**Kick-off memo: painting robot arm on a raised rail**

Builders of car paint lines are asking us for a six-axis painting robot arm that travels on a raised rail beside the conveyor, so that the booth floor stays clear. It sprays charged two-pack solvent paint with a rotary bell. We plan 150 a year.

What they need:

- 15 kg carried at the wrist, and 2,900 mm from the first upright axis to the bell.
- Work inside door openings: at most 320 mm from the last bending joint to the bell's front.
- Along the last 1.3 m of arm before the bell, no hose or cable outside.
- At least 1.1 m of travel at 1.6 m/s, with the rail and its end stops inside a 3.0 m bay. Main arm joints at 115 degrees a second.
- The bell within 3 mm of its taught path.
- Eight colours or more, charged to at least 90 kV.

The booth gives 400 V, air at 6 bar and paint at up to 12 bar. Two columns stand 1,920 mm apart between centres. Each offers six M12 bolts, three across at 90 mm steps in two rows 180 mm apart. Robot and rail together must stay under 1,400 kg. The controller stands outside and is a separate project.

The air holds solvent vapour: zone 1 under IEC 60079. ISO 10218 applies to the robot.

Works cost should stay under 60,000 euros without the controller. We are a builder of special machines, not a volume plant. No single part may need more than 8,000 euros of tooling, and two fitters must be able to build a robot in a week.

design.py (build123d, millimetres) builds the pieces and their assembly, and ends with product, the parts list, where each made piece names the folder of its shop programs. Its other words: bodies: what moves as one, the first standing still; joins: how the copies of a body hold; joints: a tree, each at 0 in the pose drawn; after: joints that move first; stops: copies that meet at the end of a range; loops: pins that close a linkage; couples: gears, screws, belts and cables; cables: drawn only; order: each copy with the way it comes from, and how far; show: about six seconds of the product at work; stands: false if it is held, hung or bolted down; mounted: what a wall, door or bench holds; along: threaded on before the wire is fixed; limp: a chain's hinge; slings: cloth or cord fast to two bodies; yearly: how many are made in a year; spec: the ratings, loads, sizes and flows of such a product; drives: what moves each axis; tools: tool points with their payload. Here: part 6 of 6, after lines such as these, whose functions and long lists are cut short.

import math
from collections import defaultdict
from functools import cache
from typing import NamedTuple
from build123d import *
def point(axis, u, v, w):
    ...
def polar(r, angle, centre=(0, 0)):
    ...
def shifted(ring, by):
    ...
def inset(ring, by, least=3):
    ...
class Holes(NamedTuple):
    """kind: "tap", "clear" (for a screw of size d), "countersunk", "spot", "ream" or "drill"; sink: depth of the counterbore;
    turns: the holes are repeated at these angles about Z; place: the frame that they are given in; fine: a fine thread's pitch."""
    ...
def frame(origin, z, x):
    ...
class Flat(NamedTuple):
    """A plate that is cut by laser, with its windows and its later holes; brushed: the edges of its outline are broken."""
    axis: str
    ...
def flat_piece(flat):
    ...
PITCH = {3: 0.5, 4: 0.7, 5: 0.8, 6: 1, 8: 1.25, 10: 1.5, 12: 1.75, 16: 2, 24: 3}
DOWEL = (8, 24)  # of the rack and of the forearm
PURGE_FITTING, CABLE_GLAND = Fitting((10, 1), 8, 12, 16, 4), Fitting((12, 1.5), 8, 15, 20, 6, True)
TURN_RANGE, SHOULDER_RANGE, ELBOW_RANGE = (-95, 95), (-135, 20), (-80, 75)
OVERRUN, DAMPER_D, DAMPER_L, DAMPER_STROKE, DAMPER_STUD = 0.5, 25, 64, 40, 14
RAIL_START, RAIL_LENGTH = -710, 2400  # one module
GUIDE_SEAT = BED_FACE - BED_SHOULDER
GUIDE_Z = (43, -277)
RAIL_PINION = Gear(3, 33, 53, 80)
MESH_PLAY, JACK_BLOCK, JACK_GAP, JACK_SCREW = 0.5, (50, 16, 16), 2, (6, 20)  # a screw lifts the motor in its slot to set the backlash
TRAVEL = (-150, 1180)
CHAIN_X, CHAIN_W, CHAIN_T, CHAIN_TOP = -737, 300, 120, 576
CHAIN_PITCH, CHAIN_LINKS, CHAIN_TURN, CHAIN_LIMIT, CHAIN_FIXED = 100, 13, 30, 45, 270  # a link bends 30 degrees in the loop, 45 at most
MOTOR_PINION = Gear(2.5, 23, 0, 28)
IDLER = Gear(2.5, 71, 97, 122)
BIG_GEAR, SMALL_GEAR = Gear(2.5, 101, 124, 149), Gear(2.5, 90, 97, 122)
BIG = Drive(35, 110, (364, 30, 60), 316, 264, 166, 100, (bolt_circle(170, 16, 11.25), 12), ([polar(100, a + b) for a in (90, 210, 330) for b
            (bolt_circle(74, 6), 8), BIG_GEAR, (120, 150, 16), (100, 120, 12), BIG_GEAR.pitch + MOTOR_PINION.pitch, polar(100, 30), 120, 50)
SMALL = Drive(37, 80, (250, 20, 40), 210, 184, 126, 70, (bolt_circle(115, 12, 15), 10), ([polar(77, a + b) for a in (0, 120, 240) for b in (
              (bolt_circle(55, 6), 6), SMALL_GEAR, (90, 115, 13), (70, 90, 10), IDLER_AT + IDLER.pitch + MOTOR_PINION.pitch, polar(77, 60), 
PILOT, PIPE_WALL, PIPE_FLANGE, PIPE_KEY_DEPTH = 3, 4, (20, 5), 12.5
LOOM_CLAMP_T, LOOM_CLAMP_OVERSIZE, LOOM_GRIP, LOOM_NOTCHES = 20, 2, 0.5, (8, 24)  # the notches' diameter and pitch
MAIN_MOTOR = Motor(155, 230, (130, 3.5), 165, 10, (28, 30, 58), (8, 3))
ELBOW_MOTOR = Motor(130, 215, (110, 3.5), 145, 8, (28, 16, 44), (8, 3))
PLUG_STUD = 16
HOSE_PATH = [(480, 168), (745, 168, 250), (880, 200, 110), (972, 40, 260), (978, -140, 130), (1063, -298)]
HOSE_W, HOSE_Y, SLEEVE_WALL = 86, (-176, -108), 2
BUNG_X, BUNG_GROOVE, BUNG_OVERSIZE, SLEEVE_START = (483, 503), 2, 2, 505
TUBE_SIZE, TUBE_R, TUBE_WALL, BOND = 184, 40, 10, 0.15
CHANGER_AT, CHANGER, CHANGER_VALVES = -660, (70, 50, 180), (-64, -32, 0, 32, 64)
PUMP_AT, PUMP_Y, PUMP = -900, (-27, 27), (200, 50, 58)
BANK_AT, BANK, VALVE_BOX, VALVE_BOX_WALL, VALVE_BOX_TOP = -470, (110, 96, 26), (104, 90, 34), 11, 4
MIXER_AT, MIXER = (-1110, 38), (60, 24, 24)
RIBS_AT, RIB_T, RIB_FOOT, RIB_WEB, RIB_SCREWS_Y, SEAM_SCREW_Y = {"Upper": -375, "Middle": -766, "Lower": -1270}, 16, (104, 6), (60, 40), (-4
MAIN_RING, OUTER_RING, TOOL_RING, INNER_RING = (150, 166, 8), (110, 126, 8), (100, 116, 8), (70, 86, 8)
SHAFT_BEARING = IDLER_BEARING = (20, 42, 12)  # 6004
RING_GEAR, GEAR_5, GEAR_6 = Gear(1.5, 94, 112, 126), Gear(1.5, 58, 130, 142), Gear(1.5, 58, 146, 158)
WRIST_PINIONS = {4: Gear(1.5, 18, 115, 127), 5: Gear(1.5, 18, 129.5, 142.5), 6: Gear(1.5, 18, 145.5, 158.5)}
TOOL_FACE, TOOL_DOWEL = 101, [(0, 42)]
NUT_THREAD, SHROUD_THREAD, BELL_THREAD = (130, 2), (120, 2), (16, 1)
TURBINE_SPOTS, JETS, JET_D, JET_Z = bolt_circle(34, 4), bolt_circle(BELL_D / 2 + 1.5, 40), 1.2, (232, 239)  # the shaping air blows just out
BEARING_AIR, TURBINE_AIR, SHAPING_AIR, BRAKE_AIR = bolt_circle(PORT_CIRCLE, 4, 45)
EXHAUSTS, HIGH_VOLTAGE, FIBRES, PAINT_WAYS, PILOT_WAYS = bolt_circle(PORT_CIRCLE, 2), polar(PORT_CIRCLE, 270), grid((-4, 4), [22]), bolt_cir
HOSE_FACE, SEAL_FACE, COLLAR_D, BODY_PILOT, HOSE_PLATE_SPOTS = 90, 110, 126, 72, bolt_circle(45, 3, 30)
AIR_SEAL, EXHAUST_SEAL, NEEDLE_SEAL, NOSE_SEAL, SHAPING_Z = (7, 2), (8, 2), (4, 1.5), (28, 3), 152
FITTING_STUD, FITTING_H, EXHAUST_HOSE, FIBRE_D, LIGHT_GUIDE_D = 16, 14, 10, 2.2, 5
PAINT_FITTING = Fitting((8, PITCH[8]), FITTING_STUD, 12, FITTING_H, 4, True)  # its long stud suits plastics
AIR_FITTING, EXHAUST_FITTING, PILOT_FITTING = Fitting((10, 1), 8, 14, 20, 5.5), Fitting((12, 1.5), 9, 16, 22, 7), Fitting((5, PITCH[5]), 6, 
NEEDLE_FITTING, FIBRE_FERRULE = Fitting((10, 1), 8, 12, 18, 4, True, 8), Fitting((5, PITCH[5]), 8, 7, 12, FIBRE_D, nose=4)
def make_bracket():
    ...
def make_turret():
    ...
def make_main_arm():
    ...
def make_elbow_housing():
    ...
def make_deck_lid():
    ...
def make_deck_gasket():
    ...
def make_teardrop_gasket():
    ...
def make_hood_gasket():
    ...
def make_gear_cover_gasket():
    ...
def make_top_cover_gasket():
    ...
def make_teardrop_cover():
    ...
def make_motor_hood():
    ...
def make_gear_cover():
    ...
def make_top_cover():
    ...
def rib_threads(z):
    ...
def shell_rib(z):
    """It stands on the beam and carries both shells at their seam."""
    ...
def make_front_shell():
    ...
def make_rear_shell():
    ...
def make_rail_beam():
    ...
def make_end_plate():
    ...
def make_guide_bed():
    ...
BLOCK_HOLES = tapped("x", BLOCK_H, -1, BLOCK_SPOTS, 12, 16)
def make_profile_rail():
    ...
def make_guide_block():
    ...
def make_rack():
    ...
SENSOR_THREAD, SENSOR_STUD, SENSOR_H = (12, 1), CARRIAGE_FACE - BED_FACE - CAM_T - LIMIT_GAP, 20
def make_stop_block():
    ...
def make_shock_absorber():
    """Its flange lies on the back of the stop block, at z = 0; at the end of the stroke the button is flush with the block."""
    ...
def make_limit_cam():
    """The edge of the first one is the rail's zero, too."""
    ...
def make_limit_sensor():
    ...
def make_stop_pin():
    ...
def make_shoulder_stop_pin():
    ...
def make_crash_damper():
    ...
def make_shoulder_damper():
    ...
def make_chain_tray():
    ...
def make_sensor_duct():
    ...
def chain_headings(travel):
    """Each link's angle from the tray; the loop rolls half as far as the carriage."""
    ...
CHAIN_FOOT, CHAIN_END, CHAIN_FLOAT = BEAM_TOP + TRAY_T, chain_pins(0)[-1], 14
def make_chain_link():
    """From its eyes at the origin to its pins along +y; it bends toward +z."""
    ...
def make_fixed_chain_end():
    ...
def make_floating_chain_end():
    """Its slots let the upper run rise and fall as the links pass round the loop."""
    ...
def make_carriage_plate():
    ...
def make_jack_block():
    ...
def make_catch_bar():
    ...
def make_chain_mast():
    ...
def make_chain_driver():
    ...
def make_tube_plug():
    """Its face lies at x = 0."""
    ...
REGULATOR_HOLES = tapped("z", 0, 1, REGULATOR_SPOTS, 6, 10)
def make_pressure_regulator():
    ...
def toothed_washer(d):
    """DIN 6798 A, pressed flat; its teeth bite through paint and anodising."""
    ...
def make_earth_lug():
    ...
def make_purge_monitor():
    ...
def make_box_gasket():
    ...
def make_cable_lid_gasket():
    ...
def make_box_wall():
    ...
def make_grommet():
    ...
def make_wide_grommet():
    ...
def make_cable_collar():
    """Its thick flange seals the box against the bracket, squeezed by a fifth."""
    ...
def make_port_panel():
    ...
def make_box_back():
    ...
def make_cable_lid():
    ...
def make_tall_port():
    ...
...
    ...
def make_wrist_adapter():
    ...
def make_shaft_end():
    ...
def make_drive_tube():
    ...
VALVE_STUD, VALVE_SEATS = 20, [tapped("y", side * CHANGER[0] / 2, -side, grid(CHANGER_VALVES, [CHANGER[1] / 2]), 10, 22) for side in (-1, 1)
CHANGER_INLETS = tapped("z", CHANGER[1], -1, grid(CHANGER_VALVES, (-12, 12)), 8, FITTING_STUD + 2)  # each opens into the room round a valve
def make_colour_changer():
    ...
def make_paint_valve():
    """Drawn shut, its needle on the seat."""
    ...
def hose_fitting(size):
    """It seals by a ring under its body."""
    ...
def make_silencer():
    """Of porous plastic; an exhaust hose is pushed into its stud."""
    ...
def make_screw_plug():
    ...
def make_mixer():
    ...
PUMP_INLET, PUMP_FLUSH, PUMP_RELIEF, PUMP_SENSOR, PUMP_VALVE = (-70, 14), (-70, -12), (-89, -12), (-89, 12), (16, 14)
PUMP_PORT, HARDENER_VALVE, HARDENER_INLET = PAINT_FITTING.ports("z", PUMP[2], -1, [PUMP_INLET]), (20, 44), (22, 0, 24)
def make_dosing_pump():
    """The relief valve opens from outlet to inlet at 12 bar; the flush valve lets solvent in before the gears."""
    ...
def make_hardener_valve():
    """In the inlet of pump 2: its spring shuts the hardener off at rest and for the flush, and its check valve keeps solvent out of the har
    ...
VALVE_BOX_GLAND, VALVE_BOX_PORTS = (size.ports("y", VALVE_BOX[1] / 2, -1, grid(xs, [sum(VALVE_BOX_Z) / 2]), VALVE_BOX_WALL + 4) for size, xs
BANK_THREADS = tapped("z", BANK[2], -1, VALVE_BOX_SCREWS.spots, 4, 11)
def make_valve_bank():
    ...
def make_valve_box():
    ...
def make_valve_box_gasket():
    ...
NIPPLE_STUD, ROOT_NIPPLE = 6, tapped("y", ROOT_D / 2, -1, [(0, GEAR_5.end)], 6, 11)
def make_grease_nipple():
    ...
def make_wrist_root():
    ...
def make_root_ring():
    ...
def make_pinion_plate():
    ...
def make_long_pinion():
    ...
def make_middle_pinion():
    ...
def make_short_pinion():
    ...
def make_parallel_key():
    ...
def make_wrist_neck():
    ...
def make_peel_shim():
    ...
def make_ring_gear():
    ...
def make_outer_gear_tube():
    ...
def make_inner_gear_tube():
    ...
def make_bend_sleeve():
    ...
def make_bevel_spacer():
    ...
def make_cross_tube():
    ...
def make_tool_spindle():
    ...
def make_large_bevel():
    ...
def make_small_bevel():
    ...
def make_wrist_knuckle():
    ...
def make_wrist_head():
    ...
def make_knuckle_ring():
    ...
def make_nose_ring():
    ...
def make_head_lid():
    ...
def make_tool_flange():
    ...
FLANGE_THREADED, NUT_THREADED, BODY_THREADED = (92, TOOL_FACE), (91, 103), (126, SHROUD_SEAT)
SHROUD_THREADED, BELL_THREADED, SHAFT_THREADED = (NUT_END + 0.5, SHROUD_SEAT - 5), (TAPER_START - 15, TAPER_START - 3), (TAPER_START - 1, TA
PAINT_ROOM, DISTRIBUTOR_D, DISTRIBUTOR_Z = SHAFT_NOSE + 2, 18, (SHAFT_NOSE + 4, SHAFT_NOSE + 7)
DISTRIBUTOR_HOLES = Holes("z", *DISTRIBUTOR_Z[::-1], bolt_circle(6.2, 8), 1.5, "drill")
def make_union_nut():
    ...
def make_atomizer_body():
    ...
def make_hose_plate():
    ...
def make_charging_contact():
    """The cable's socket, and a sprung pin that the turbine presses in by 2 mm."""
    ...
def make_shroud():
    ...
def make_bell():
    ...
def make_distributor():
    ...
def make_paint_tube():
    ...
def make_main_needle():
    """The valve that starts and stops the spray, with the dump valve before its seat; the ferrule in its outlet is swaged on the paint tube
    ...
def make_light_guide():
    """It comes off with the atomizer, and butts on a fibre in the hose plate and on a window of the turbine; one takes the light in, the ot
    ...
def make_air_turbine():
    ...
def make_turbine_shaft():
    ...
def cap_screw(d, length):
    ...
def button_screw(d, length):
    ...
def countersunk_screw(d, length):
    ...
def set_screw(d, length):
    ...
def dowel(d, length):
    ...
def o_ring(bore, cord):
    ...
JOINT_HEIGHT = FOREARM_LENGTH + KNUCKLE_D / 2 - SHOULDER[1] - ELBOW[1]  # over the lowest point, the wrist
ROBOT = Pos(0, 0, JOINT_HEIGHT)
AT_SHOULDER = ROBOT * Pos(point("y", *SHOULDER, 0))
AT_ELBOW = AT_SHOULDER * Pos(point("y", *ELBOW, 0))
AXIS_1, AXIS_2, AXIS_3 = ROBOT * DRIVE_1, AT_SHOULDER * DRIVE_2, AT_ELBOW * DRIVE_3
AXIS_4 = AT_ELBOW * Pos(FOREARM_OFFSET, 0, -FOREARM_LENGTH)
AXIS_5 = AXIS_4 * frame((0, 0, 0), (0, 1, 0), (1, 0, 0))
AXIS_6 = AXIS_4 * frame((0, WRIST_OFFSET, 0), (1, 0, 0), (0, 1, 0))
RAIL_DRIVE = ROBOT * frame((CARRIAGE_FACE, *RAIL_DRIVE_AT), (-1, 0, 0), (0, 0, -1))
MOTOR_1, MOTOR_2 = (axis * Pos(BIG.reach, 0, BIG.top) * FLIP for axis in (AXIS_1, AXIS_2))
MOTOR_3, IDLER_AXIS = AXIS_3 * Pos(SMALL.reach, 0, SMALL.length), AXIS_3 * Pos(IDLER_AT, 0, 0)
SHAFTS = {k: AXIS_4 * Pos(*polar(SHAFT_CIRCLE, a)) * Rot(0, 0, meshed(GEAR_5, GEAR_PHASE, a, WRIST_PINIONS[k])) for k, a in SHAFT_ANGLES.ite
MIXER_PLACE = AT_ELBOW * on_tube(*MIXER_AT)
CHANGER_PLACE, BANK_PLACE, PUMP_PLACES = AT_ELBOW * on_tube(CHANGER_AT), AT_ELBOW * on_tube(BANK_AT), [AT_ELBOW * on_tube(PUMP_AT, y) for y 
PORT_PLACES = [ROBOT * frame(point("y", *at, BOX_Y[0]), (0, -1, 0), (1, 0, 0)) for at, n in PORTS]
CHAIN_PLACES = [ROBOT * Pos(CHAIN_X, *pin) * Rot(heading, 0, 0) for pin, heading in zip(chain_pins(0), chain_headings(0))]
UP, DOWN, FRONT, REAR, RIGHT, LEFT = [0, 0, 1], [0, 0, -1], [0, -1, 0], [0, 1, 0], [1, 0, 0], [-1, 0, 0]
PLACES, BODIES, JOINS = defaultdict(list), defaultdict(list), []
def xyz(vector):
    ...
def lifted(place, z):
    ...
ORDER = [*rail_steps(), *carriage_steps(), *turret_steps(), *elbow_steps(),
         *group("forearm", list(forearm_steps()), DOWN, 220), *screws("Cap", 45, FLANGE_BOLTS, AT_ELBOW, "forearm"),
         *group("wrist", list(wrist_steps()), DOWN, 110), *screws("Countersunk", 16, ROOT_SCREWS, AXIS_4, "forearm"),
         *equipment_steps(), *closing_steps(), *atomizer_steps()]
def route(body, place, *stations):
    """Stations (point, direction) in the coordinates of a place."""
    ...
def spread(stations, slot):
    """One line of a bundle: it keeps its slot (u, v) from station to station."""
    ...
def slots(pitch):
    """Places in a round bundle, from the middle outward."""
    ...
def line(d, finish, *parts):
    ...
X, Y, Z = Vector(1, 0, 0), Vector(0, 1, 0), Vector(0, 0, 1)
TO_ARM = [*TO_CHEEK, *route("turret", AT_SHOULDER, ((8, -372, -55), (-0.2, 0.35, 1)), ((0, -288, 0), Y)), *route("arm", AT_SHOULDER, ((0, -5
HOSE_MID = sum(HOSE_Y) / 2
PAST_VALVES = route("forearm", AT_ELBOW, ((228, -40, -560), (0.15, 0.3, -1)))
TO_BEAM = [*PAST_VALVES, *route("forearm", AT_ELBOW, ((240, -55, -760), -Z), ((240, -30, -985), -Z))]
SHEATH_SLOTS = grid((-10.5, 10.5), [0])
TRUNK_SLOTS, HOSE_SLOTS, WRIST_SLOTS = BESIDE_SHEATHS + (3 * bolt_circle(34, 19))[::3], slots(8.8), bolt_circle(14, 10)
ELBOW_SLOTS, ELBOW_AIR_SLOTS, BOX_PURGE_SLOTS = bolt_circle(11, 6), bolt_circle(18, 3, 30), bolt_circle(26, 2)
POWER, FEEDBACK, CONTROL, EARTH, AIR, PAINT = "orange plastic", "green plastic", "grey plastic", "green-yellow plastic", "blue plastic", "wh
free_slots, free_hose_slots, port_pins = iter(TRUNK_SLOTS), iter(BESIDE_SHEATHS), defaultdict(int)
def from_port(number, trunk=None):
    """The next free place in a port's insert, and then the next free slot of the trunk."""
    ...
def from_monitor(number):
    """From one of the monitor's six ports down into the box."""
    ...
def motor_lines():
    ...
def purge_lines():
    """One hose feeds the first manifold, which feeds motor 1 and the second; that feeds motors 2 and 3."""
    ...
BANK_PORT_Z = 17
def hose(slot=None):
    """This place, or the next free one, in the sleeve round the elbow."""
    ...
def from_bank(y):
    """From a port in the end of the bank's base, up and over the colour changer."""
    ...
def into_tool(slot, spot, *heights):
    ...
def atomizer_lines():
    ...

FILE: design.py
def paint_lines():
    sheathed = []
    for gland, slot in zip(PORT_PLACES[-2:], SHEATH_SLOTS):  # seven hoses in each; a sheath is drawn as one thick line
        way = route("carriage", gland, ((0, 0, 20), -Z), ((0, 0, -16), -Z)) + spread(TO_ARM, slot) + hose(slot)
        sheathed += [spread(way, at) for at in slots(6.1)[:7]]
        yield line(SHEATH_D, PAINT, way)
    gland, feed, back = (point("y", *at, VALVE_BOX[1] / 2 + size.height) for size, ports in ((CABLE_GLAND, VALVE_BOX_GLAND), (PURGE_FITTING, VALVE_BOX_PORTS)) for at in ports.spots)
    for d, finish, start, slot, end in ((7, CONTROL, from_port(5), None, gland), (8, AIR, from_port(7), None, (42, BANK[1] / 2, BANK_PORT_Z)),
                                        (6, AIR, from_port(6), BOX_PURGE_SLOTS[0], feed), (6, AIR, from_monitor(5), BOX_PURGE_SLOTS[1], back)):
        yield line(d, finish, start, spread(TO_ARM, next(free_slots)), hose(slot)[:-1], route("forearm", BANK_PLACE, (Vector(end) + (40, 36, 0), (-1, -0.2, 0.2)), (end, -Y)))
    for k, (x, y) in enumerate(CHANGER_INLETS.spots):
        yield line(6, PAINT, sheathed.pop(), spread(PAST_VALVES, HOSE_SLOTS[7 + k]), route("forearm", CHANGER_PLACE, ((x, y, CHANGER[1] + FITTING_H), -Z)))
        row = math.copysign(70 - 5 * (k // 2), y)  # the pilot air of its valve
        yield line(4, AIR, route("forearm", BANK_PLACE, ((22 - 14 * (k // 2), math.copysign(BANK[1] / 2, y), BANK_PORT_Z), Y * y), ((-BANK[0] / 2, 1.15 * row, BANK_PORT_Z), -X)),
                   route("forearm", CHANGER_PLACE, *[((92, row, 52), (-1, 0, 0.3))] * (x < 60), ((x + 24, row, 58), -X), ((x, row, CHANGER[1] / 2 + 14), -Z)))
    from_changer = route("forearm", CHANGER_PLACE, ((-CHANGER[2] / 2 - FITTING_H, 0, CHANGER[1] / 2), -X), ((-130, 0, 55), Z))
    hardener = sheathed.pop() + spread(TO_BEAM[:2], HOSE_SLOTS[19])
    inlets = [place * Pos(*PUMP_INLET, PUMP[2]) for place in PUMP_PLACES]
    yield line(6, PAINT, from_changer, route("forearm", inlets[0], ((130, 0, 24), -X), ((26, 0, 40), -X), ((0, 0, FITTING_H), -Z)))
    yield line(6, PAINT, hardener, route("forearm", inlets[1], (HARDENER_INLET, -X)))
    yield line(4, AIR, from_bank(-31), spread(TO_BEAM[1:2], HOSE_SLOTS[12]), route("forearm", inlets[1], ((24, 0, HARDENER_VALVE[1] + 20), -X), ((0, 0, HARDENER_VALVE[1]), -Z)))
    for k, place in enumerate(PUMP_PLACES):
        yield line(9, POWER, from_port(5, TO_ARM), hose(), spread(TO_BEAM[:2], HOSE_SLOTS[17 + k]), route("forearm", place, ((55, 0, PUMP[2] - 2), -Z)))
        solvent, pilot = (route("forearm", place, ((PUMP_FLUSH[0] + x, PUMP_FLUSH[1], PUMP[2] + PUMP_VALVE[1]), -Z)) for x in (-3, 4))
        yield line(6, PAINT, sheathed.pop(), spread(TO_BEAM[:2], HOSE_SLOTS[20 + k]), solvent)
        yield line(4, AIR, from_bank(-13 - 9 * k), spread(TO_BEAM[1:2], HOSE_SLOTS[10 + k]), pilot)
        yield line(6, PAINT, route("forearm", place, ((-PUMP[0] / 2, 0, 46), -X)), route("forearm", MIXER_PLACE, ((20, 5 - 10 * k, MIXER[2]), -Z)))
    yield line(6, PAINT, route("forearm", MIXER_PLACE, ((-20, 0, MIXER[2]), Z)), into_tool(0, PAINT_WAYS[0], HOSE_FACE - NEEDLE_FITTING.height))
    yield line(6, PAINT, sheathed.pop(), TO_BEAM, into_tool(9, PAINT_WAYS[1], HOSE_FACE - NEEDLE_FITTING.height))  # the dump line
    yield line(6, AIR, route("forearm", BANK_PLACE, ((-BANK[0] / 2, 0, BANK_PORT_Z), -X)), route("forearm", CHANGER_PLACE, ((CHANGER[2] / 2 + FITTING_H, 0, CHANGER[1] / 2), -X)))  # pulsed air


CABLES = [*motor_lines(), *purge_lines(), *atomizer_lines(), *paint_lines()]


def lines_through(place, reach):
    """Diameter and spot of each line that runs along the z axis of this place, within reach of it and in no sheath."""
    found = {}
    for k, cable in enumerate(CABLES):
        for body, at, way in cable["through"]:
            x, y, z = (place.inverse() * Pos(*at)).position
            if math.hypot(x, y) < reach and abs(z) < 70 and abs(Vector(*way).dot(place.z_axis.direction)) > 0.999:
                found[k] = cable["d"], (x, y)
    return [(d, at) for d, at in found.values() if not any(sheath > d and math.dist(at, middle) < sheath / 2 for sheath, middle in found.values())]


def loom_clamp(drive, place):
    """Pressed into the pipe's output end, it grips each line in a hole of its own and takes the pull off the plugs; the purge air passes by the notches."""
    r, (notch, pitch) = (drive.pipe + LOOM_CLAMP_OVERSIZE) / 2 - PIPE_WALL, LOOM_NOTCHES
    lip = math.degrees((notch / 2 + 3) / r)
    ring = [circle for angle in range(0, 360, 360 // round(2 * math.pi * r / pitch))
            for circle in ((*polar(r - 2, angle - lip), 2), (*polar(r - 1, angle), -notch / 2), (*polar(r - 2, angle + lip), 2), (0, 0, r - 0.05))]
    return Flat("z", ring, 0, LOOM_CLAMP_T, cuts=[Holes("z", LOOM_CLAMP_T, 0, [at], d - LOOM_GRIP, "drill") for d, at in lines_through(place, r)])


# In the clamps and the bung a knife cut leads to each hole, to lay its line in; the cuts are not drawn
LARGE_LOOM_CLAMP, SHOULDER_LOOM_CLAMP, SMALL_LOOM_CLAMP = loom_clamp(BIG, AXIS_1), loom_clamp(BIG, AXIS_2), loom_clamp(SMALL, AXIS_3)
BUNG_AT = (HOSE_MID, HOSE_PATH[0][1])
HOSE_BUNG = Flat("x", inset(BUNG_SEAT, -BUNG_OVERSIZE), *BUNG_X,
                 cuts=[Holes("x", *BUNG_X, shifted([at], BUNG_AT), d - 1, "drill") for d, at in lines_through(AT_SHOULDER * frame((BUNG_X[0], *BUNG_AT), X, Y), HOSE_W / 2)])


def make_large_loom_clamp():
    return flat_piece(LARGE_LOOM_CLAMP)


def make_shoulder_loom_clamp():
    return flat_piece(SHOULDER_LOOM_CLAMP)


def make_small_loom_clamp():
    return flat_piece(SMALL_LOOM_CLAMP)


def make_hose_bung():
    """Closed-cell nitrile foam, drawn free. Squeezed into the ramp's groove, before the woven sleeve begins, it grips the hoses and keeps the purge air in."""
    return flat_piece(HOSE_BUNG)


def placed(name, piece):
    return [place * piece for place in PLACES[name]]


if __name__ == "__main__":
    assembly = Compound(children=[
        *placed("Rail beam", make_rail_beam()),  # Rail beam
        *placed("End plate", make_end_plate()),  # End plate
        *placed("Guide bed", make_guide_bed()),  # Guide bed
        *placed("Chain tray", make_chain_tray()),  # Chain tray
        *placed("Sensor duct", make_sensor_duct()),  # Sensor duct
        *placed("Profile rail", make_profile_rail()),  # Profile rail
        *placed("Rack", make_rack()),  # Rack
        *placed("Guide block", make_guide_block()),  # Guide block
        *placed("Stop block", make_stop_block()),  # Stop block
        *placed("Fixed chain end", make_fixed_chain_end()),  # Fixed chain end
        *placed("Carriage plate", make_carriage_plate()),  # Carriage plate
        *placed("Bracket", make_bracket()),  # Bracket
        *placed("Catch bar", make_catch_bar()),  # Catch bar
        *placed("Rail motor", make_rail_motor()),  # Rail motor
        *placed("Rail motor shaft", make_rail_motor_shaft()),  # Rail motor shaft
        *placed("Rail pinion", make_rail_pinion()),  # Rail pinion
        *placed("Chain mast", make_chain_mast()),  # Chain mast
        *placed("Chain driver", make_chain_driver()),  # Chain driver
        *placed("Tube plug", make_tube_plug()),  # Tube plug
        *placed("Floating chain end", make_floating_chain_end()),  # Floating chain end
        *placed("Pressure regulator", make_pressure_regulator()),  # Pressure regulator
        *placed("Chain link", make_chain_link()),  # Chain link
        *placed("Purge monitor", make_purge_monitor()),  # Purge monitor
        *placed("Earth lug", make_earth_lug()),  # Earth lug
        *placed("Box wall", make_box_wall()),  # Box wall
        *placed("Box back", make_box_back()),  # Box back
        *placed("Port panel", make_port_panel()),  # Port panel
        *placed("Grommet", make_grommet()),  # Grommet
        *placed("Cable collar", make_cable_collar()),  # Cable collar
        *placed("Tall port", make_tall_port()),  # Tall port
        *placed("Short port", make_short_port()),  # Short port
        *placed("Cable lid", make_cable_lid()),  # Cable lid
        *placed("Wide grommet", make_wide_grommet()),  # Wide grommet
        *placed("Purge valve", make_purge_valve()),  # Purge valve
        *placed("Guide spine", make_guide_spine()),  # Guide spine
        *placed("Guide hoop", make_guide_hoop()),  # Guide hoop
        *placed("Large cable pipe", make_large_cable_pipe()),  # Large cable pipe
        *placed("Large loom clamp", make_large_loom_clamp()),  # Large loom clamp
        *placed("Turret", make_turret()),  # Turret
        *placed("Large reducer case", make_large_reducer_case()),  # Large reducer case
        *placed("Large reducer carrier", make_large_reducer_carrier()),  # Large reducer carrier
        *placed("Large reducer input", make_large_reducer_input()),  # Large reducer input
        *placed("Large centre gear", make_large_centre_gear()),  # Large centre gear
        *placed("Gear case", make_gear_case()),  # Gear case
        *placed("Screw plug", make_screw_plug()),  # Screw plug
        *placed("Purge manifold", make_purge_manifold()),  # Purge manifold
        *placed("Deck lid", make_deck_lid()),  # Deck lid
        *placed("Main arm", make_main_arm()),  # Main arm
        *placed("Shoulder lid", make_shoulder_lid()),  # Shoulder lid
        *placed("Main motor", make_main_motor()),  # Main motor
        *placed("Main motor shaft", make_main_motor_shaft()),  # Main motor shaft
        *placed("Motor pinion", make_motor_pinion()),  # Motor pinion
        *placed("End washer", make_end_washer()),  # End washer
        *placed("Small reducer case", make_small_reducer_case()),  # Small reducer case
        *placed("Small reducer carrier", make_small_reducer_carrier()),  # Small reducer carrier
        *placed("Small reducer input", make_small_reducer_input()),  # Small reducer input
        *placed("Elbow housing", make_elbow_housing()),  # Elbow housing
        *placed("Small cable pipe", make_small_cable_pipe()),  # Small cable pipe
        *placed("Small loom clamp", make_small_loom_clamp()),  # Small loom clamp
        *placed("Motor plate", make_motor_plate()),  # Motor plate
        *placed("Idler pin", make_idler_pin()),  # Idler pin
        *placed("Idler", make_idler()),  # Idler
        *placed("Elbow motor", make_elbow_motor()),  # Elbow motor
        *placed("Elbow motor shaft", make_elbow_motor_shaft()),  # Elbow motor shaft
        *placed("Small centre gear", make_small_centre_gear()),  # Small centre gear
        *placed("Elbow gear case", make_elbow_gear_case()),  # Elbow gear case
        *placed("Forearm beam", make_forearm_beam()),  # Forearm beam
        *placed("Root flange", make_root_flange()),  # Root flange
        *placed("Wrist adapter", make_wrist_adapter()),  # Wrist adapter
        *placed("Wrist motor", make_wrist_motor()),  # Wrist motor
        *placed("Wrist motor shaft", make_wrist_motor_shaft()),  # Wrist motor shaft
        *placed("Drive tube", make_drive_tube()),  # Drive tube
        *placed("Shaft end", make_shaft_end()),  # Shaft end
        *placed("Pinion plate", make_pinion_plate()),  # Pinion plate
        *placed("Long pinion", make_long_pinion()),  # Long pinion
        *placed("Parallel key", make_parallel_key()),  # Parallel key
        *placed("Middle pinion", make_middle_pinion()),  # Middle pinion
        *placed("Short pinion", make_short_pinion()),  # Short pinion
        *placed("Wrist root", make_wrist_root()),  # Wrist root
        *placed("Wrist neck", make_wrist_neck()),  # Wrist neck
        *placed("Outer gear tube", make_outer_gear_tube()),  # Outer gear tube
        *placed("Inner gear tube", make_inner_gear_tube()),  # Inner gear tube
        *placed("Large bevel", make_large_bevel()),  # Large bevel
        *placed("Small bevel", make_small_bevel()),  # Small bevel
        *placed("Wrist knuckle", make_wrist_knuckle()),  # Wrist knuckle
        *placed("Ring gear", make_ring_gear()),  # Ring gear
        *placed("Bend sleeve", make_bend_sleeve()),  # Bend sleeve
        *placed("Cross tube", make_cross_tube()),  # Cross tube
        *placed("Knuckle ring", make_knuckle_ring()),  # Knuckle ring
        *placed("Wrist head", make_wrist_head()),  # Wrist head
        *placed("Tool spindle", make_tool_spindle()),  # Tool spindle
        *placed("Nose ring", make_nose_ring()),  # Nose ring
        *placed("Tool flange", make_tool_flange()),  # Tool flange
        *placed("Head lid", make_head_lid()),  # Head lid
        *placed("Cascade", make_cascade()),  # Cascade
        *placed("Proportional valves", make_proportional_valves()),  # Proportional valves
        *placed("Standoff", make_standoff()),  # Standoff
        *placed("Speed board", make_speed_board()),  # Speed board
        *placed("Colour changer", make_colour_changer()),  # Colour changer
        *placed("Paint valve", make_paint_valve()),  # Paint valve
        *placed("Paint fitting", hose_fitting(PAINT_FITTING)),  # Paint fitting
        *placed("Dosing pump", make_dosing_pump()),  # Dosing pump
        *placed("Mixer", make_mixer()),  # Mixer
        *placed("Valve bank", make_valve_bank()),  # Valve bank
        *placed("Motor hood", make_motor_hood()),  # Motor hood
        *placed("Teardrop cover", make_teardrop_cover()),  # Teardrop cover
        *placed("Gear cover", make_gear_cover()),  # Gear cover
        *placed("Top cover", make_top_cover()),  # Top cover
        *placed("Service lid", make_service_lid()),  # Service lid
        *placed("Hose shelf", make_hose_shelf()),  # Hose shelf
        *placed("Hose ramp", make_hose_ramp()),  # Hose ramp
        *placed("Hose band", make_hose_band()),  # Hose band
        *placed("Hose bung", make_hose_bung()),  # Hose bung
        *placed("Hose funnel", make_hose_funnel()),  # Hose funnel
        *placed("Front shell", make_front_shell()),  # Front shell
        *placed("Rear shell", make_rear_shell()),  # Rear shell
        *placed("Atomizer body", make_atomizer_body()),  # Atomizer body
        *placed("Air fitting", hose_fitting(AIR_FITTING)),  # Air fitting
        *placed("Main needle", make_main_needle()),  # Main needle
        *placed("Paint tube", make_paint_tube()),  # Paint tube
        *placed("Air turbine", make_air_turbine()),  # Air turbine
        *placed("Turbine shaft", make_turbine_shaft()),  # Turbine shaft
        *placed("Union nut", make_union_nut()),  # Union nut
        *placed("Shroud", make_shroud()),  # Shroud
        *placed("Bell", make_bell()),  # Bell
        *placed("Distributor", make_distributor()),  # Distributor
        *placed("Limit cam", make_limit_cam()),  # Limit cam
        *placed("Shock absorber", make_shock_absorber()),  # Shock absorber
        *placed("Limit sensor", make_limit_sensor()),  # Limit sensor
        *placed("Hose gland", make_hose_gland()),  # Hose gland
        *placed("Box gasket", make_box_gasket()),  # Box gasket
        *placed("Cable lid gasket", make_cable_lid_gasket()),  # Cable lid gasket
        *placed("Guide hanger", make_guide_hanger()),  # Guide hanger
        *placed("Stop pin", make_stop_pin()),  # Stop pin
        *placed("Deck gasket", make_deck_gasket()),  # Deck gasket
        *placed("Shoulder gasket", make_shoulder_gasket()),  # Shoulder gasket
        *placed("Bevel spacer", make_bevel_spacer()),  # Bevel spacer
        *placed("Grease nipple", make_grease_nipple()),  # Grease nipple
        *placed("Check valve", hose_fitting(PAINT_FITTING)),  # Check valve
        *placed("Silencer", make_silencer()),  # Silencer
        *placed("Hood gasket", make_hood_gasket()),  # Hood gasket
        *placed("Teardrop gasket", make_teardrop_gasket()),  # Teardrop gasket
        *placed("Gear cover gasket", make_gear_cover_gasket()),  # Gear cover gasket
        *placed("Top cover gasket", make_top_cover_gasket()),  # Top cover gasket
        *placed("Service gasket", make_service_gasket()),  # Service gasket
        *placed("Ramp gasket", make_ramp_gasket()),  # Ramp gasket
        *placed("Funnel gasket", make_funnel_gasket()),  # Funnel gasket
        *placed("Hose plate", make_hose_plate()),  # Hose plate
        *placed("Exhaust fitting", hose_fitting(EXHAUST_FITTING)),  # Exhaust fitting
        *placed("Charging contact", make_charging_contact()),  # Charging contact
        *placed("Jack block", make_jack_block()),  # Jack block
        *placed("Crash damper", make_crash_damper()),  # Crash damper
        *placed("Shoulder damper", make_shoulder_damper()),  # Shoulder damper
        *placed("Shoulder stop pin", make_shoulder_stop_pin()),  # Shoulder stop pin
        *placed("Shoulder loom clamp", make_shoulder_loom_clamp()),  # Shoulder loom clamp
        *placed("Motor plug", make_motor_plug()),  # Motor plug
        *placed("Root ring", make_root_ring()),  # Root ring
        *placed("Peel shim", make_peel_shim()),  # Peel shim
        *placed("Valve box", make_valve_box()),  # Valve box
        *placed("Valve box gasket", make_valve_box_gasket()),  # Valve box gasket
        *placed("Hardener valve", make_hardener_valve()),  # Hardener valve
        *placed("Light guide", make_light_guide()),  # Light guide
        *placed("Upper rib", shell_rib(RIBS_AT["Upper"])),  # Upper rib
        *placed("Middle rib", shell_rib(RIBS_AT["Middle"])),  # Middle rib
        *placed("Lower rib", shell_rib(RIBS_AT["Lower"])),  # Lower rib
        *placed("Needle fitting", hose_fitting(NEEDLE_FITTING)),  # Needle fitting
        *placed("Pilot fitting", hose_fitting(PILOT_FITTING)),  # Pilot fitting
        *placed("Purge fitting", hose_fitting(PURGE_FITTING)),  # Purge fitting
        *placed("Fibre ferrule", hose_fitting(FIBRE_FERRULE)),  # Fibre ferrule
        *placed("Cable gland", hose_fitting(CABLE_GLAND)),  # Cable gland
        *placed("Toothed washer M5", toothed_washer(5)),  # Toothed washer M5
        *placed("Toothed washer M8", toothed_washer(8)),  # Toothed washer M8
        *placed("Dowel 12x40", dowel(12, 40)),  # Dowel 12x40
        *placed("Toothed washer M6", toothed_washer(6)),  # Toothed washer M6
        *placed("Large O-ring", o_ring(*pipe_seal(BIG))),  # Large O-ring
        *placed("Bearing 120x150 inner ring", inner_ring(BIG.bearing)),  # Bearing 120x150 inner ring
        *placed("Bearing 120x150 outer ring", outer_ring(BIG.bearing)),  # Bearing 120x150 outer ring
        *placed("Large lip seal", lip_seal(BIG.seal)),  # Large lip seal
        *placed("Small O-ring", o_ring(*pipe_seal(SMALL))),  # Small O-ring
        *placed("Bearing 20x42 inner ring", small_ring(IDLER_BEARING, outer=False)),  # Bearing 20x42 inner ring
        *placed("Bearing 20x42 outer ring", small_ring(IDLER_BEARING, outer=True)),  # Bearing 20x42 outer ring
        *placed("Circlip 20", shaft_circlip(19, 1.2, 4, 2.6, 2, 4, 3.6)),  # Circlip 20
        *placed("Bearing 90x115 inner ring", inner_ring(SMALL.bearing)),  # Bearing 90x115 inner ring
        *placed("Bearing 90x115 outer ring", outer_ring(SMALL.bearing)),  # Bearing 90x115 outer ring
        *placed("Small lip seal", lip_seal(SMALL.seal)),  # Small lip seal
        *placed("Bearing 150x166 inner ring", inner_ring(MAIN_RING)),  # Bearing 150x166 inner ring
        *placed("Bearing 150x166 outer ring", outer_ring(MAIN_RING)),  # Bearing 150x166 outer ring
        *placed("Bearing 110x126 inner ring", inner_ring(OUTER_RING)),  # Bearing 110x126 inner ring
        *placed("Bearing 110x126 outer ring", outer_ring(OUTER_RING)),  # Bearing 110x126 outer ring
        *placed("Bearing 70x86 inner ring", inner_ring(INNER_RING)),  # Bearing 70x86 inner ring
        *placed("Bearing 70x86 outer ring", outer_ring(INNER_RING)),  # Bearing 70x86 outer ring
        *placed("Dowel 6x12", dowel(6, 12)),  # Dowel 6x12
        *placed("Bearing 100x116 inner ring", inner_ring(TOOL_RING)),  # Bearing 100x116 inner ring
        *placed("Bearing 100x116 outer ring", outer_ring(TOOL_RING)),  # Bearing 100x116 outer ring
        *placed("Dowel 6x16", dowel(6, 16)),  # Dowel 6x16
        *placed("Nose O-ring", o_ring(*NOSE_SEAL)),  # Nose O-ring
        *placed("Dowel 6x32", dowel(6, 32)),  # Dowel 6x32
        *placed("Dowel 6x20", dowel(6, 20)),  # Dowel 6x20
        *placed("Port O-ring", o_ring(*AIR_SEAL)),  # Port O-ring
        *placed("Exhaust O-ring", o_ring(*EXHAUST_SEAL)),  # Exhaust O-ring
        *placed("Needle O-ring", o_ring(*NEEDLE_SEAL)),  # Needle O-ring
        *placed("Dowel 8x24", dowel(*DOWEL)),  # Dowel 8x24
        *placed("Set screw M6x20", set_screw(*JACK_SCREW)),  # Set screw M6x20
        *placed("Button screw M3x6", button_screw(3, 6)),  # Button screw M3x6
        *placed("Button screw M4x8", button_screw(4, 8)),  # Button screw M4x8
        *placed("Button screw M5x10", button_screw(5, 10)),  # Button screw M5x10
        *placed("Button screw M5x12", button_screw(5, 12)),  # Button screw M5x12
        *placed("Button screw M5x16", button_screw(5, 16)),  # Button screw M5x16
        *placed("Button screw M6x12", button_screw(6, 12)),  # Button screw M6x12
        *placed("Button screw M6x16", button_screw(6, 16)),  # Button screw M6x16
        *placed("Button screw M8x12", button_screw(8, 12)),  # Button screw M8x12
        *placed("Button screw M10x12", button_screw(10, 12)),  # Button screw M10x12
        *placed("Button screw M10x20", button_screw(10, 20)),  # Button screw M10x20
        *placed("Cap screw M3x12", cap_screw(3, 12)),  # Cap screw M3x12
        *placed("Cap screw M3x20", cap_screw(3, 20)),  # Cap screw M3x20
        *placed("Cap screw M3x30", cap_screw(3, 30)),  # Cap screw M3x30
        *placed("Cap screw M4x16", cap_screw(4, 16)),  # Cap screw M4x16
        *placed("Cap screw M4x20", cap_screw(4, 20)),  # Cap screw M4x20
        *placed("Cap screw M4x45", cap_screw(4, 45)),  # Cap screw M4x45
        *placed("Cap screw M5x16", cap_screw(5, 16)),  # Cap screw M5x16
        *placed("Cap screw M5x20", cap_screw(5, 20)),  # Cap screw M5x20
        *placed("Cap screw M5x30", cap_screw(5, 30)),  # Cap screw M5x30
        *placed("Cap screw M5x50", cap_screw(5, 50)),  # Cap screw M5x50
        *placed("Cap screw M6x20", cap_screw(6, 20)),  # Cap screw M6x20
        *placed("Cap screw M6x30", cap_screw(6, 30)),  # Cap screw M6x30
        *placed("Cap screw M6x45", cap_screw(6, 45)),  # Cap screw M6x45
        *placed("Cap screw M6x70", cap_screw(6, 70)),  # Cap screw M6x70
        *placed("Cap screw M6x80", cap_screw(6, 80)),  # Cap screw M6x80
        *placed("Cap screw M8x20", cap_screw(8, 20)),  # Cap screw M8x20
        *placed("Cap screw M8x25", cap_screw(8, 25)),  # Cap screw M8x25
        *placed("Cap screw M8x30", cap_screw(8, 30)),  # Cap screw M8x30
        *placed("Cap screw M8x35", cap_screw(8, 35)),  # Cap screw M8x35
        *placed("Cap screw M8x40", cap_screw(8, 40)),  # Cap screw M8x40
        *placed("Cap screw M10x30", cap_screw(10, 30)),  # Cap screw M10x30
        *placed("Cap screw M10x35", cap_screw(10, 35)),  # Cap screw M10x35
        *placed("Cap screw M10x45", cap_screw(10, 45)),  # Cap screw M10x45
        *placed("Cap screw M12x25", cap_screw(12, 25)),  # Cap screw M12x25
        *placed("Cap screw M12x35", cap_screw(12, 35)),  # Cap screw M12x35
        *placed("Cap screw M12x50", cap_screw(12, 50)),  # Cap screw M12x50
        *placed("Cap screw M12x80", cap_screw(12, 80)),  # Cap screw M12x80
        *placed("Cap screw M16x60", cap_screw(16, 60)),  # Cap screw M16x60
        *placed("Cap screw M16x120", cap_screw(16, 120)),  # Cap screw M16x120
        *placed("Countersunk screw M4x16", countersunk_screw(4, 16)),  # Countersunk screw M4x16
        *placed("Countersunk screw M5x16", countersunk_screw(5, 16)),  # Countersunk screw M5x16
        *placed("Countersunk screw M5x20", countersunk_screw(5, 20)),  # Countersunk screw M5x20
        *placed("Polyamide screw M5x12", button_screw(5, 12)),  # Polyamide screw M5x12
        *placed("Polyamide screw M5x16", button_screw(5, 16)),  # Polyamide screw M5x16
    ])

# ================================================================ Product
PAINTED, COVER_GREY, ALLOY, STEEL = "#c9cacc paint", "#cdced0 paint", "aluminium", "steel"
S355, A356, A6061, STAINLESS, GEAR_STEEL, TOUGH_STEEL = "structural steel S355", "aluminium A356", "aluminium 6061-T6", "stainless steel 304", "case-hardening steel 16MnCr5", "alloy steel 42CrMo4"
MADE = [  # material, finish, pieces
    (S355, "#b4b5b7 paint", ["Rail beam", "End plate", "Guide bed", "Chain tray", "Sensor duct", "Chain mast", "Chain driver", "Stop block"]),
    (S355, "zinc steel", ["Limit cam", "Jack block", "Motor plate", "End washer"]),
    (S355, "blackened steel", ["Catch bar"]),
    (STAINLESS, "stainless steel", ["Box wall", "Port panel", "Box back", "Cable lid", "Guide spine", "Guide hoop", "Guide hanger", "Hose shelf", "Paint tube"]),
    (A356, PAINTED, ["Bracket", "Turret", "Main arm", "Elbow housing", "Wrist adapter"]),
    (A356, ALLOY, ["Gear case", "Elbow gear case", "Wrist knuckle", "Wrist head"]),
    (A6061, ALLOY, ["Carriage plate", "Root flange", "Pinion plate", "Wrist root", "Root ring", "Knuckle ring", "Nose ring", "Head lid", "Shoulder lid", "Deck lid", "Hose plate", "Valve box"]),
    (A6061, "#77787a anodised aluminium", ["Union nut"]),
    ("aluminium 7075-T6", ALLOY, ["Wrist neck", "Tool flange"]),
    (GEAR_STEEL, STEEL, ["Large centre gear", "Small centre gear", "Motor pinion", "Rail pinion", "Idler", "Long pinion", "Middle pinion", "Short pinion",
                         "Outer gear tube", "Inner gear tube", "Ring gear", "Large bevel", "Small bevel"]),
    (TOUGH_STEEL, STEEL, ["Bend sleeve", "Cross tube", "Tool spindle", "Idler pin", "Shaft end", "Stop pin", "Shoulder stop pin"]),
    ("steel C45", STEEL, ["Large cable pipe", "Small cable pipe", "Bevel spacer"]),
    ("foam", "black foam", [name for name in PLACES if name.endswith(" gasket")] + ["Hose bung"]),
    ("rubber NBR", "black rubber", ["Large loom clamp", "Shoulder loom clamp", "Small loom clamp"]),
    # Two-pack paint keeps the solvent off the plastic covers. Up to the elbow it is dissipative, under 1 gigohm to earth (IEC 60079-0), over a conductive primer;
    # the forearm's shells belong to the insulation of the charged wrist.
    ("ABS", PAINTED, ["Teardrop cover", "Motor hood", "Gear cover", "Top cover", "Front shell", "Rear shell"]),
    ("PA12", COVER_GREY, ["Service lid", "Hose funnel"]),
    ("PA12", "#8a8b8d paint", ["Hose ramp"]),
    ("PA12", "white plastic", [f"{name} rib" for name in RIBS_AT]),
    ("phenolic laminate", PAINTED, ["Forearm beam"]),
    ("phenolic laminate", "brown plastic", ["Drive tube"]),
    ("acetal (POM)", "white plastic", ["Colour changer"]),
    ("acetal (POM)", "#4a4b4d plastic", ["Atomizer body", "Shroud"]),
    ("aluminium 7075-T6", "#77787a anodised aluminium", ["Bell", "Distributor"]),
    ("FR4", "green", ["Speed board"])]


def thread(d, pitch, start, end, male=False):
    return {"male": male, "d": d, "pitch": pitch, "from": [0, 0, start], "to": [0, 0, end]}


def threads(*tapped_holes):
    return [{"male": False, "d": h.d, "pitch": h.pitch, "from": xyz(m.position), "to": xyz(lifted(m, -h.depth).position)} for h in tapped_holes for m in h.mouths()]


def unit(name, material, finish, grams, screw_threads=None):
    return {"bought": name, "material": material, "finish": finish, "grams": grams, **({"threads": screw_threads} if screw_threads else {})}


def motor_unit(piece, name, grams, *shaft_threads):
    return {piece: unit(name, ALLOY, "#2b2c2e paint", round(0.7 * grams)),
            f"{piece} shaft": unit(name, STEEL, STEEL, round(0.3 * grams), threads(*shaft_threads))}

def reducer_unit(size, drive, rated, grams):
    name = f"hollow cycloidal reducer {drive.ratio}:1, {rated} N m, with main bearings and output seal"
    return {f"{size} reducer case": unit(name, STEEL, STEEL, round(0.38 * grams), threads(*[CASE_THREADS] * (drive is BIG))),
            f"{size} reducer carrier": unit(name, STEEL, STEEL, round(0.56 * grams)),
            f"{size} reducer input": unit(name, STEEL, STEEL, round(0.06 * grams), threads(hub_holes(drive)))}


BEARINGS = {IDLER_BEARING: "BEARING 6004", BIG.bearing: "sealed ball bearing 61824 C3, 120 x 150 x 16", SMALL.bearing: "sealed ball bearing 61818 C3, 90 x 115 x 13",
            **{size: "sealed slim crossed roller bearing {} x {} x {}".format(*size) for size in (MAIN_RING, OUTER_RING, TOOL_RING, INNER_RING)}}
SCREW_STANDARDS = {"Cap": "ISO4762", "Button": "ISO7380", "Countersunk": "ISO10642", "Set": "ISO4026"}
CRASH_DAMPER = f"single-use crash damper {DAMPER_D} x {DAMPER_L} with a polyurethane nose, stroke {DAMPER_STROKE}, 45 kN, 1,800 J"
TURBINE = "air turbine motor on air bearings, 70,000 rpm, with a hollow shaft, a speed disc behind two windows, and sealed ports"
PIECES = {
    **{name: {"folder": name.lower().replace(" ", "_"), "material": material, "finish": finish} for material, finish, names in MADE for name in names},
    **{name: {"bought": f"{SCREW_STANDARDS[name.split()[0]]} {name.split()[-1]}", "finish": "zinc steel"} for name in PLACES if name.split()[0] in SCREW_STANDARDS},
    **{f"Polyamide screw M5x{n}": unit(f"polyamide button head screw M5 x {n}", "PA6", "white plastic", 0.5, [thread(5, PITCH[5], 0, -n, True)]) for n in (12, 16)},
    **{f"Bearing {size[0]}x{size[1]} {ring} ring": {"bought": name, "material": STEEL, "finish": STEEL} for size, name in BEARINGS.items() for ring in ("inner", "outer")},
    **motor_unit("Rail motor", "purged AC servomotor 400 V, 4 kW at 3,000 rpm, 22 N m at rest, with 10:1 flanged planetary head, 24 V brake and absolute encoder", 31000, OUTPUT_THREADS),
    **motor_unit("Main motor", "purged AC servomotor 400 V, 4 kW at 3,000 rpm, 22 N m at rest, with 24 V brake of 36 N m and absolute encoder", 19000, shaft_thread(MAIN_MOTOR)),
    **motor_unit("Elbow motor", "purged AC servomotor 400 V, 2.5 kW, 8 N m, with 24 V brake of 13 N m and absolute encoder", 11000, shaft_thread(ELBOW_MOTOR)),
    **motor_unit("Wrist motor", "purged AC servomotor 400 V, 0.75 kW, 2 N m, with 10:1 planetary head, 24 V brake and absolute encoder", 3000),
    **reducer_unit("Large", BIG, 3100, 56000), **reducer_unit("Small", SMALL, 980, 19500),
    "Motor plug": unit("circular cable plug M23, with a power or a signal insert", "brass", "zinc steel", 110, [thread(*SOCKET_THREAD, 0, SOCKET_NUT)]),
    "Profile rail": unit(f"profile guide rail size 45, {RAIL_LENGTH} long", STEEL, STEEL, 25000),
    "Guide block": unit("flanged ball guide block size 45", STEEL, "blackened steel", 2800, threads(BLOCK_HOLES)),
    "Rack": unit("hardened and ground rack, module 3, 30 x 29", STEEL, STEEL, 9200),
    "Shock absorber": unit("hydraulic emergency shock absorber M45 with square flange, stroke 50, 1,700 J", STEEL, "blackened steel", 1600),
    "Limit sensor": unit("inductive NAMUR safety sensor M12 x 1, range 4 mm, with sealed collar and plug", "stainless steel", "stainless steel", 60, [thread(*SENSOR_THREAD, 0, -SENSOR_STUD, True)]),
    "Crash damper": unit(CRASH_DAMPER, STEEL, "blackened steel", 90),
    "Shoulder damper": unit(f"{CRASH_DAMPER}, with an M8 stud", STEEL, "blackened steel", 95, [thread(8, PITCH[8], 0, -DAMPER_STUD, True)]),
    "Grommet": unit("cable grommet for a 20 mm hole and a 7 mm cable", "rubber", "black rubber", 4),
    "Wide grommet": unit("cable grommet for a 20 mm hole and an 11 mm cable", "rubber", "black rubber", 3),
    "Cable collar": unit("open grommet for a 100 mm hole, nbr", "rubber", "black rubber", 25),
    "Tube plug": unit("ribbed plug for hollow section 120 x 40", "HDPE", "black plastic", 20),
    "Chain link": unit("link of a closed energy chain 300 x 120, pitch 100", "PA6", "#4a4b4d plastic", 850),
    "Fixed chain end": unit("end bracket with pins for an energy chain 300 x 120", "PA6", "#4a4b4d plastic", 400),
    "Floating chain end": unit("floating end bracket for an energy chain 300 x 120", "PA6", "#4a4b4d plastic", 420),
    "Hose band": unit("woven hose sleeve 86 x 68", "fabric", "#85868a fabric", 400),
    "Pressure regulator": unit("filter regulator G1/2, 10 bar", ALLOY, "#4a4b4d paint", 900, threads(REGULATOR_HOLES)),
    "Purge monitor": unit("flameproof purge monitor 24 V, two channels, with a pressure switch, a differential pressure switch and two flow switches", ALLOY, "#b0b1b3 paint", 1500),
    "Purge valve": unit("purge relief valve M16 x 2 with measuring orifice, pressure tap and flame filter", ALLOY, "#707173 paint", 1200, [thread(16, PITCH[16], 0, -RELIEF_STUD, True)]),
    "Purge manifold": unit("air distributor with three push-in ports", ALLOY, ALLOY, 90),
    "Tall port": unit("keyed rectangular bulkhead connector size 24B, modular insert 500 V 40 A with earth contact", ALLOY, "#e2e2e2 paint", 330),
    "Short port": unit("keyed rectangular bulkhead connector size 16B, modular insert", ALLOY, "#e2e2e2 paint", 260),
    "Hose gland": unit("split entry frame for a 16B cut-out, with an fkm seal for a 20 mm sheath", "PA6", "#e2e2e2 plastic", 110),
    "Large lip seal": unit("rotary shaft seal 100 x 120 x 12, type A, nbr", "rubber", "black rubber", 60),
    "Small lip seal": unit("rotary shaft seal 70 x 90 x 10, type A, nbr", "rubber", "black rubber", 35),
    "Circlip 20": unit("shaft circlip DIN 471 20 x 1.2, groove 19 x 1.3", "spring steel", "blackened steel", 1.3),
    "Peel shim": unit("laminated shim ring 120 x 126 x 0.5, in layers of 0.025", "stainless steel", "stainless steel", 4),
    "Earth lug": unit("crimp ring terminal M6 for 6 mm2, tinned copper", "copper", "zinc steel", 2),
    **{f"Toothed washer M{d}": unit(f"serrated lock washer DIN 6798 A for M{d}", "spring steel", "zinc steel", grams) for d, grams in ((5, 0.2), (6, 0.3), (8, 0.6))},
    "Parallel key": unit("parallel key DIN6885 A 5 x 5 x 20, steel C45", STEEL, STEEL, 3.7),
    **{name: {"bought": f"ISO2338 {name.split()[-1]}"} for name in PLACES if name.startswith("Dowel")},
    **{f"{name} O-ring": {"bought": "ORING {}x{}".format(*size)} for name, size in (("Large", pipe_seal(BIG)), ("Small", pipe_seal(SMALL)), ("Nose", NOSE_SEAL), ("Port", AIR_SEAL), ("Exhaust", EXHAUST_SEAL))},
    "Standoff": unit("hexagon standoff M3 x 8, male and female", "brass", "brass", 1.5, [thread(3, PITCH[3], 0, -STANDOFF_STUD, True), *threads(STANDOFF_HOLE)]),
    "Cascade": unit("potted high-voltage cascade 100 kV, 300 uA, 24 V input, with 100 megohm output resistor and 2 gigohm bleeder to its earth terminal", "acetal", "white plastic", 1400),
    "Proportional valves": unit("twin proportional air valve 24 V, 1,000 l/min, with purge port", ALLOY, "#2b2c2e paint", 700),
    "Valve bank": unit("pilot valve bank 24 V for a sealed enclosure, eighteen ways, with bus node, and push-in ports in its base", ALLOY, "#2b2c2e paint", 900, threads(BANK_THREADS)),
    "Dosing pump": unit("gear dosing pump 4.5 cm3, with 12 bar relief valve, flush valve, outlet pressure sensor and flameproof 230 V 200 W servomotor", "stainless steel", "stainless steel", 2750,
                        threads(PUMP_PORT)),
    "Paint valve": unit("air-piloted paint valve M10, shut by its spring", "stainless steel", "stainless steel", 90, [thread(10, PITCH[10], 0, -VALVE_STUD, True)]),
    "Hardener valve": unit("air-piloted hardener valve M8 for 6 mm hose, shut by its spring, with check valve", "stainless steel", "stainless steel", 85, [thread(8, PITCH[8], 0, -FITTING_STUD, True)]),
    "Main needle": unit("air-piloted needle valve with dump valve, both shut by springs, for mounting on a manifold, with a ferrule for 8 mm tube", "stainless steel", "stainless steel", 115),
    "Needle O-ring": unit("O-ring {} x {}, ffkm".format(*NEEDLE_SEAL), "rubber", "black rubber", 0.1),
    "Light guide": unit("1 mm polymer fibre in a 5 x 55 sleeve, with polished ends", "acetal", "black plastic", 1.5),
    "Grease nipple": unit("flush grease nipple DIN 3405 A M6", STEEL, "zinc steel", 2, [thread(6, PITCH[6], 0, -NIPPLE_STUD, True)]),
    "Silencer": unit("porous polyethylene exhaust silencer M16, for 10 mm hose", "HDPE", "white plastic", 25, [thread(16, PITCH[16], 0, -TUBE_WALL, True)]),
    "Charging contact": unit("sprung contact pin M8 with a socket for 8 mm high-voltage cable", "brass", "brass", 30, [thread(8, PITCH[8], 0, -FITTING_STUD, True)]),
    "Mixer": unit("static mixer for paint and hardener, with two check valves, 20 bar", "acetal", "white plastic", 70),
    **{name: unit(sold_as, "stainless steel", "stainless steel", grams, [thread(*size.thread, 0, -size.stud, True)]) for name, size, grams, sold_as in (
        ("Paint fitting", PAINT_FITTING, 12, "stainless compression fitting M8 for 6 mm hose, 20 bar"),
        ("Check valve", PAINT_FITTING, 14, "stainless check valve M8 for 6 mm hose, 20 bar"),
        ("Needle fitting", NEEDLE_FITTING, 20, "stainless compression fitting M10 x 1 for 6 mm hose, 20 bar, with a nose for a face seal"),
        ("Air fitting", AIR_FITTING, 16, "round push-in fitting M10 x 1 with hexagon socket, for 8 mm hose"),
        ("Exhaust fitting", EXHAUST_FITTING, 22, "round push-in fitting M12 x 1.5 with hexagon socket, for 10 mm hose"),
        ("Pilot fitting", PILOT_FITTING, 4, "round push-in fitting M5 with hexagon socket, for 4 mm hose"),
        ("Purge fitting", PURGE_FITTING, 12, "round push-in fitting M10 x 1 with hexagon socket, for 6 mm hose"),
        ("Fibre ferrule", FIBRE_FERRULE, 4, "screw-in ferrule M5 with collet nut and seal, for 2.2 mm polymer fibre"),
        ("Cable gland", CABLE_GLAND, 20, "cable gland M12 x 1.5 for 4 to 7 mm, IP68"))},
    "Screw plug": unit("stainless sealing screw M8 x 16 with a seal under its collar", "stainless steel", "stainless steel", 9, [thread(8, PITCH[8], 0, -PLUG_STUD, True)]),
    "Air turbine": unit(TURBINE, ALLOY, ALLOY, 330), "Turbine shaft": unit(TURBINE, STEEL, STEEL, 230, [thread(*BELL_THREAD, *SHAFT_THREADED)])}
PIECES["Main motor"]["threads"] = [{**thread(*SOCKET_THREAD, 0, 0, True), "from": xyz(at.position), "to": xyz(lifted(at, SOCKET_NUT).position)} for at in ANGLED_SOCKETS.values()]
PIECES["Tool flange"]["threads"] = [thread(*NUT_THREAD, *FLANGE_THREADED, True)]
PIECES["Union nut"]["threads"] = [thread(*NUT_THREAD, *NUT_THREADED)]
PIECES["Atomizer body"]["threads"] = [thread(*SHROUD_THREAD, *BODY_THREADED, True)]
PIECES["Shroud"]["threads"] = [thread(*SHROUD_THREAD, *SHROUD_THREADED)]
PIECES["Bell"]["threads"] = [thread(*BELL_THREAD, *BELL_THREADED, True)]
for rib_name, rib_at in RIBS_AT.items():
    PIECES[f"{rib_name} rib"]["threads"] = threads(*rib_threads(rib_at))


def hinge(name, on, moves, place, axis, limits=None):
    return {"name": name, "type": "hinge", "on": on, "moves": moves, "at": xyz(place.position), "axis": axis, **({"range": limits} if limits else {})}


def idling(body, on, place, axis):
    return hinge(body, on, body, place, axis)


def gearing(follows, driver, ratio, follower_copy, driver_copy, **more):
    return {"follows": follows, "drive": driver, "ratio": ratio, "between": [follower_copy, driver_copy], **more}


def servo(joint, motor, number, rated, peak, speed, **more):
    return {"joint": joint, "by": [f"{motor}-{number}", f"{motor} shaft-{number}"], "rated": rated, "peak": peak, "speed": speed, "brake": True, **more}


def on_tool(spot, z):
    return xyz((AXIS_6 * Pos(*spot, z)).position)


def flow(medium, bar, bore, inlet, outlet):
    return {"of": medium, "bar": bar, "bore": bore, "in": inlet, "out": outlet}


def chain_bends(travel):
    headings = chain_headings(travel)
    return {f"chain link {k}": after - before for k, (before, after) in enumerate(zip([0] + headings, headings), 1)}


def painting(*poses):
    before, bell, moves = (0,) * 7, 0, []
    for *pose, seconds in poses:
        count = max(abs(pose[0] - before[0]) // 25, 1)
        for k in range(1, count + 1):
            axes, bell = [a + (b - a) * k / count for a, b in zip(before, pose)], bell + 720 * seconds / count
            chain = {name: bend - chain_bends(0)[name] for name, bend in chain_bends(axes[0]).items()}
            moves.append({"move": {**dict(zip(("travel", "turn", "shoulder", "elbow", "roll", "bend", "twist"), axes)), "bell": bell, **chain}, "seconds": seconds / count, "steady": True})
        before = pose
    return moves


product = {
    "name": "Six-axis painting robot on a raised rail",
    "yearly": 150,
    "pieces": PIECES,
    "bodies": dict(BODIES),
    "joins": JOINS,
    "joints": [
        {"name": "travel", "type": "slide", "on": "rail", "moves": "carriage", "at": [GUIDE_SEAT, 0, JOINT_HEIGHT + GUIDE_Z[0]], "axis": REAR, "range": list(TRAVEL)},
        hinge("turn", "carriage", "turret", ROBOT, UP, list(TURN_RANGE)),
        hinge("shoulder", "turret", "arm", AT_SHOULDER, REAR, list(SHOULDER_RANGE)),  # -45 to +110 from upright; at -60 the top cover would reach the energy chain
        {**hinge("elbow", "arm", "forearm", AT_ELBOW, REAR, list(ELBOW_RANGE)), "after": {"shoulder": -60}},  # it folds fully only with the arm raised
        hinge("roll", "forearm", "wrist 4", AXIS_4, UP, [-540, 540]),  # the controller keeps the sum of the three wrist axes within 540
        hinge("bend", "wrist 4", "wrist 5", AXIS_5, REAR, [-540, 540]),
        hinge("twist", "wrist 5", "tool", AXIS_6, RIGHT, [-540, 540]),
        idling("bell", "tool", AXIS_6, RIGHT), idling("rail rotor", "carriage", RAIL_DRIVE, RIGHT),
        idling("gear 1", "turret", AXIS_1, UP), idling("rotor 1", "turret", MOTOR_1, UP),
        idling("gear 2", "turret", AXIS_2, REAR), idling("rotor 2", "turret", MOTOR_2, REAR),
        idling("gear 3", "arm", AXIS_3, REAR), idling("idler", "arm", IDLER_AXIS, REAR), idling("rotor 3", "arm", MOTOR_3, REAR),
        *(idling(f"shaft {k}", "forearm", place, UP) for k, place in SHAFTS.items()),
        idling("tube 5", "wrist 4", AXIS_4, UP), idling("tube 6", "tube 5", AXIS_4, UP), idling("cross tube", "wrist 5", AXIS_5, REAR),
        *({**hinge(name, f"chain link {k}" if k else "rail", name, CHAIN_PLACES[k], RIGHT, [-bend, CHAIN_LIMIT - bend]), "limp": True} for k, (name, bend) in enumerate(chain_bends(0).items()))],
    "loops": [{"type": "slot", "between": ["carriage", f"chain link {CHAIN_LINKS}"], "at": xyz((ROBOT * Pos(CHAIN_X, *CHAIN_END)).position), "axis": RIGHT, "along": UP}],
    "stops": [{"joint": "travel", "at": end, "between": ["Carriage plate-1", f"Shock absorber-{k}"]} for k, end in enumerate(TRAVEL, 1)],
    "couples": [
        gearing("rail rotor", "travel", math.degrees(1 / RAIL_PINION.pitch), "Rail pinion-1", "Rack-1"),
        gearing("gear 1", "turn", -BIG.ratio, "Large reducer input-1", "Large reducer carrier-1", unit=True),
        gearing("gear 2", "shoulder", BIG.ratio, "Large reducer input-2", "Large reducer carrier-2", unit=True),
        gearing("gear 3", "elbow", SMALL.ratio, "Small reducer input-1", "Small reducer carrier-1", unit=True),
        *(gearing(f"rotor {k}", f"gear {k}", -BIG_GEAR.teeth / MOTOR_PINION.teeth, f"Motor pinion-{k}", f"Large centre gear-{k}") for k in (1, 2)),
        gearing("idler", "gear 3", -SMALL_GEAR.teeth / IDLER.teeth, "Idler-1", "Small centre gear-1"),
        gearing("rotor 3", "idler", -IDLER.teeth / MOTOR_PINION.teeth, "Motor pinion-3", "Idler-1"),
        gearing("shaft 4", "roll", RING_GEAR.teeth / WRIST_PINIONS[4].teeth, "Long pinion-1", "Ring gear-1"),
        gearing("tube 5", "bend", -1, "Large bevel-1", "Large bevel-2"),
        gearing("shaft 5", "tube 5", -GEAR_5.teeth / WRIST_PINIONS[5].teeth, "Middle pinion-1", "Outer gear tube-1"),
        gearing("cross tube", "twist", 1, "Small bevel-3", "Small bevel-4"),
        gearing("tube 6", "cross tube", -1, "Small bevel-1", "Small bevel-2"),
        gearing("shaft 6", "tube 6", -GEAR_6.teeth / WRIST_PINIONS[6].teeth, "Short pinion-1", "Inner gear tube-1")],
    "drives": [  # rated: motor torque at rest x ratio (with the 10:1 heads of rail and wrist) x 0.85, less 3 % for each pair of bevels; peak: the drive's current limit
        servo("travel", "Rail motor", 1, 3770, 9000, 1600), servo("turn", "Main motor", 1, 2870, 6000, 115), servo("shoulder", "Main motor", 2, 2870, 6000, 115),
        servo("elbow", "Elbow motor", 1, 980, 2450, 115), servo("roll", "Wrist motor", 1, 88, 100, 540),
        servo("bend", "Wrist motor", 2, 53, 80, 540, **{"with": "roll"}),
        servo("twist", "Wrist motor", 3, 51, 70, 700, **{"with": "bend"}),  # it turns with roll too
        {"joint": "bell", "by": ["Air turbine-1", "Turbine shaft-1"], "rated": 0.08, "peak": 0.2, "speed": 330000}],
    "tools": [{"on": "Tool flange-1", "at": xyz(lifted(AXIS_6, TOOL_FACE).position), "payload_kg": 15}],
    "slings": [["Hose band-1", "arm", "forearm"]],
    "cables": CABLES,
    "order": ORDER,
    "show": painting(
        (0, 0, 0, 0, 0, 0, 40, 0.2), (0, 0, 0, 0, 0, 14, 40, 0.2), (1000, 12, -6, -8, -12, 14, 40, 1.4), (0, -14, -18, 8, 14, 10, -40, 1.4),
        (200, -25, -42, -12, 0, 144, 0, 1.1), (1000, 25, -36, -26, 20, 142, 60, 1.3), (0, 0, 0, 0, 0, 0, 0, 1.4)),
    "stands": False,
    "mounted": ["Rail beam-1"],
    "spec": {"grams": 1000 * (600 + 140) + 220 * RAIL_LENGTH,  # robot, carriage, and 220 kg a metre of rail
             "volts": 400,
             "flows": [flow("paint", 12, 1.4, on_tool(PAINT_WAYS[0], HOSE_FACE - NEEDLE_FITTING.height + 2), on_tool(DISTRIBUTOR_HOLES.spots[0], DISTRIBUTOR_Z[1] - 1)),
                       flow("air", 6, JET_D - 0.1, on_tool(SHAPING_AIR, HOSE_FACE - AIR_FITTING.height + 2), on_tool(JETS[0], JET_Z[1] - 1))]}}
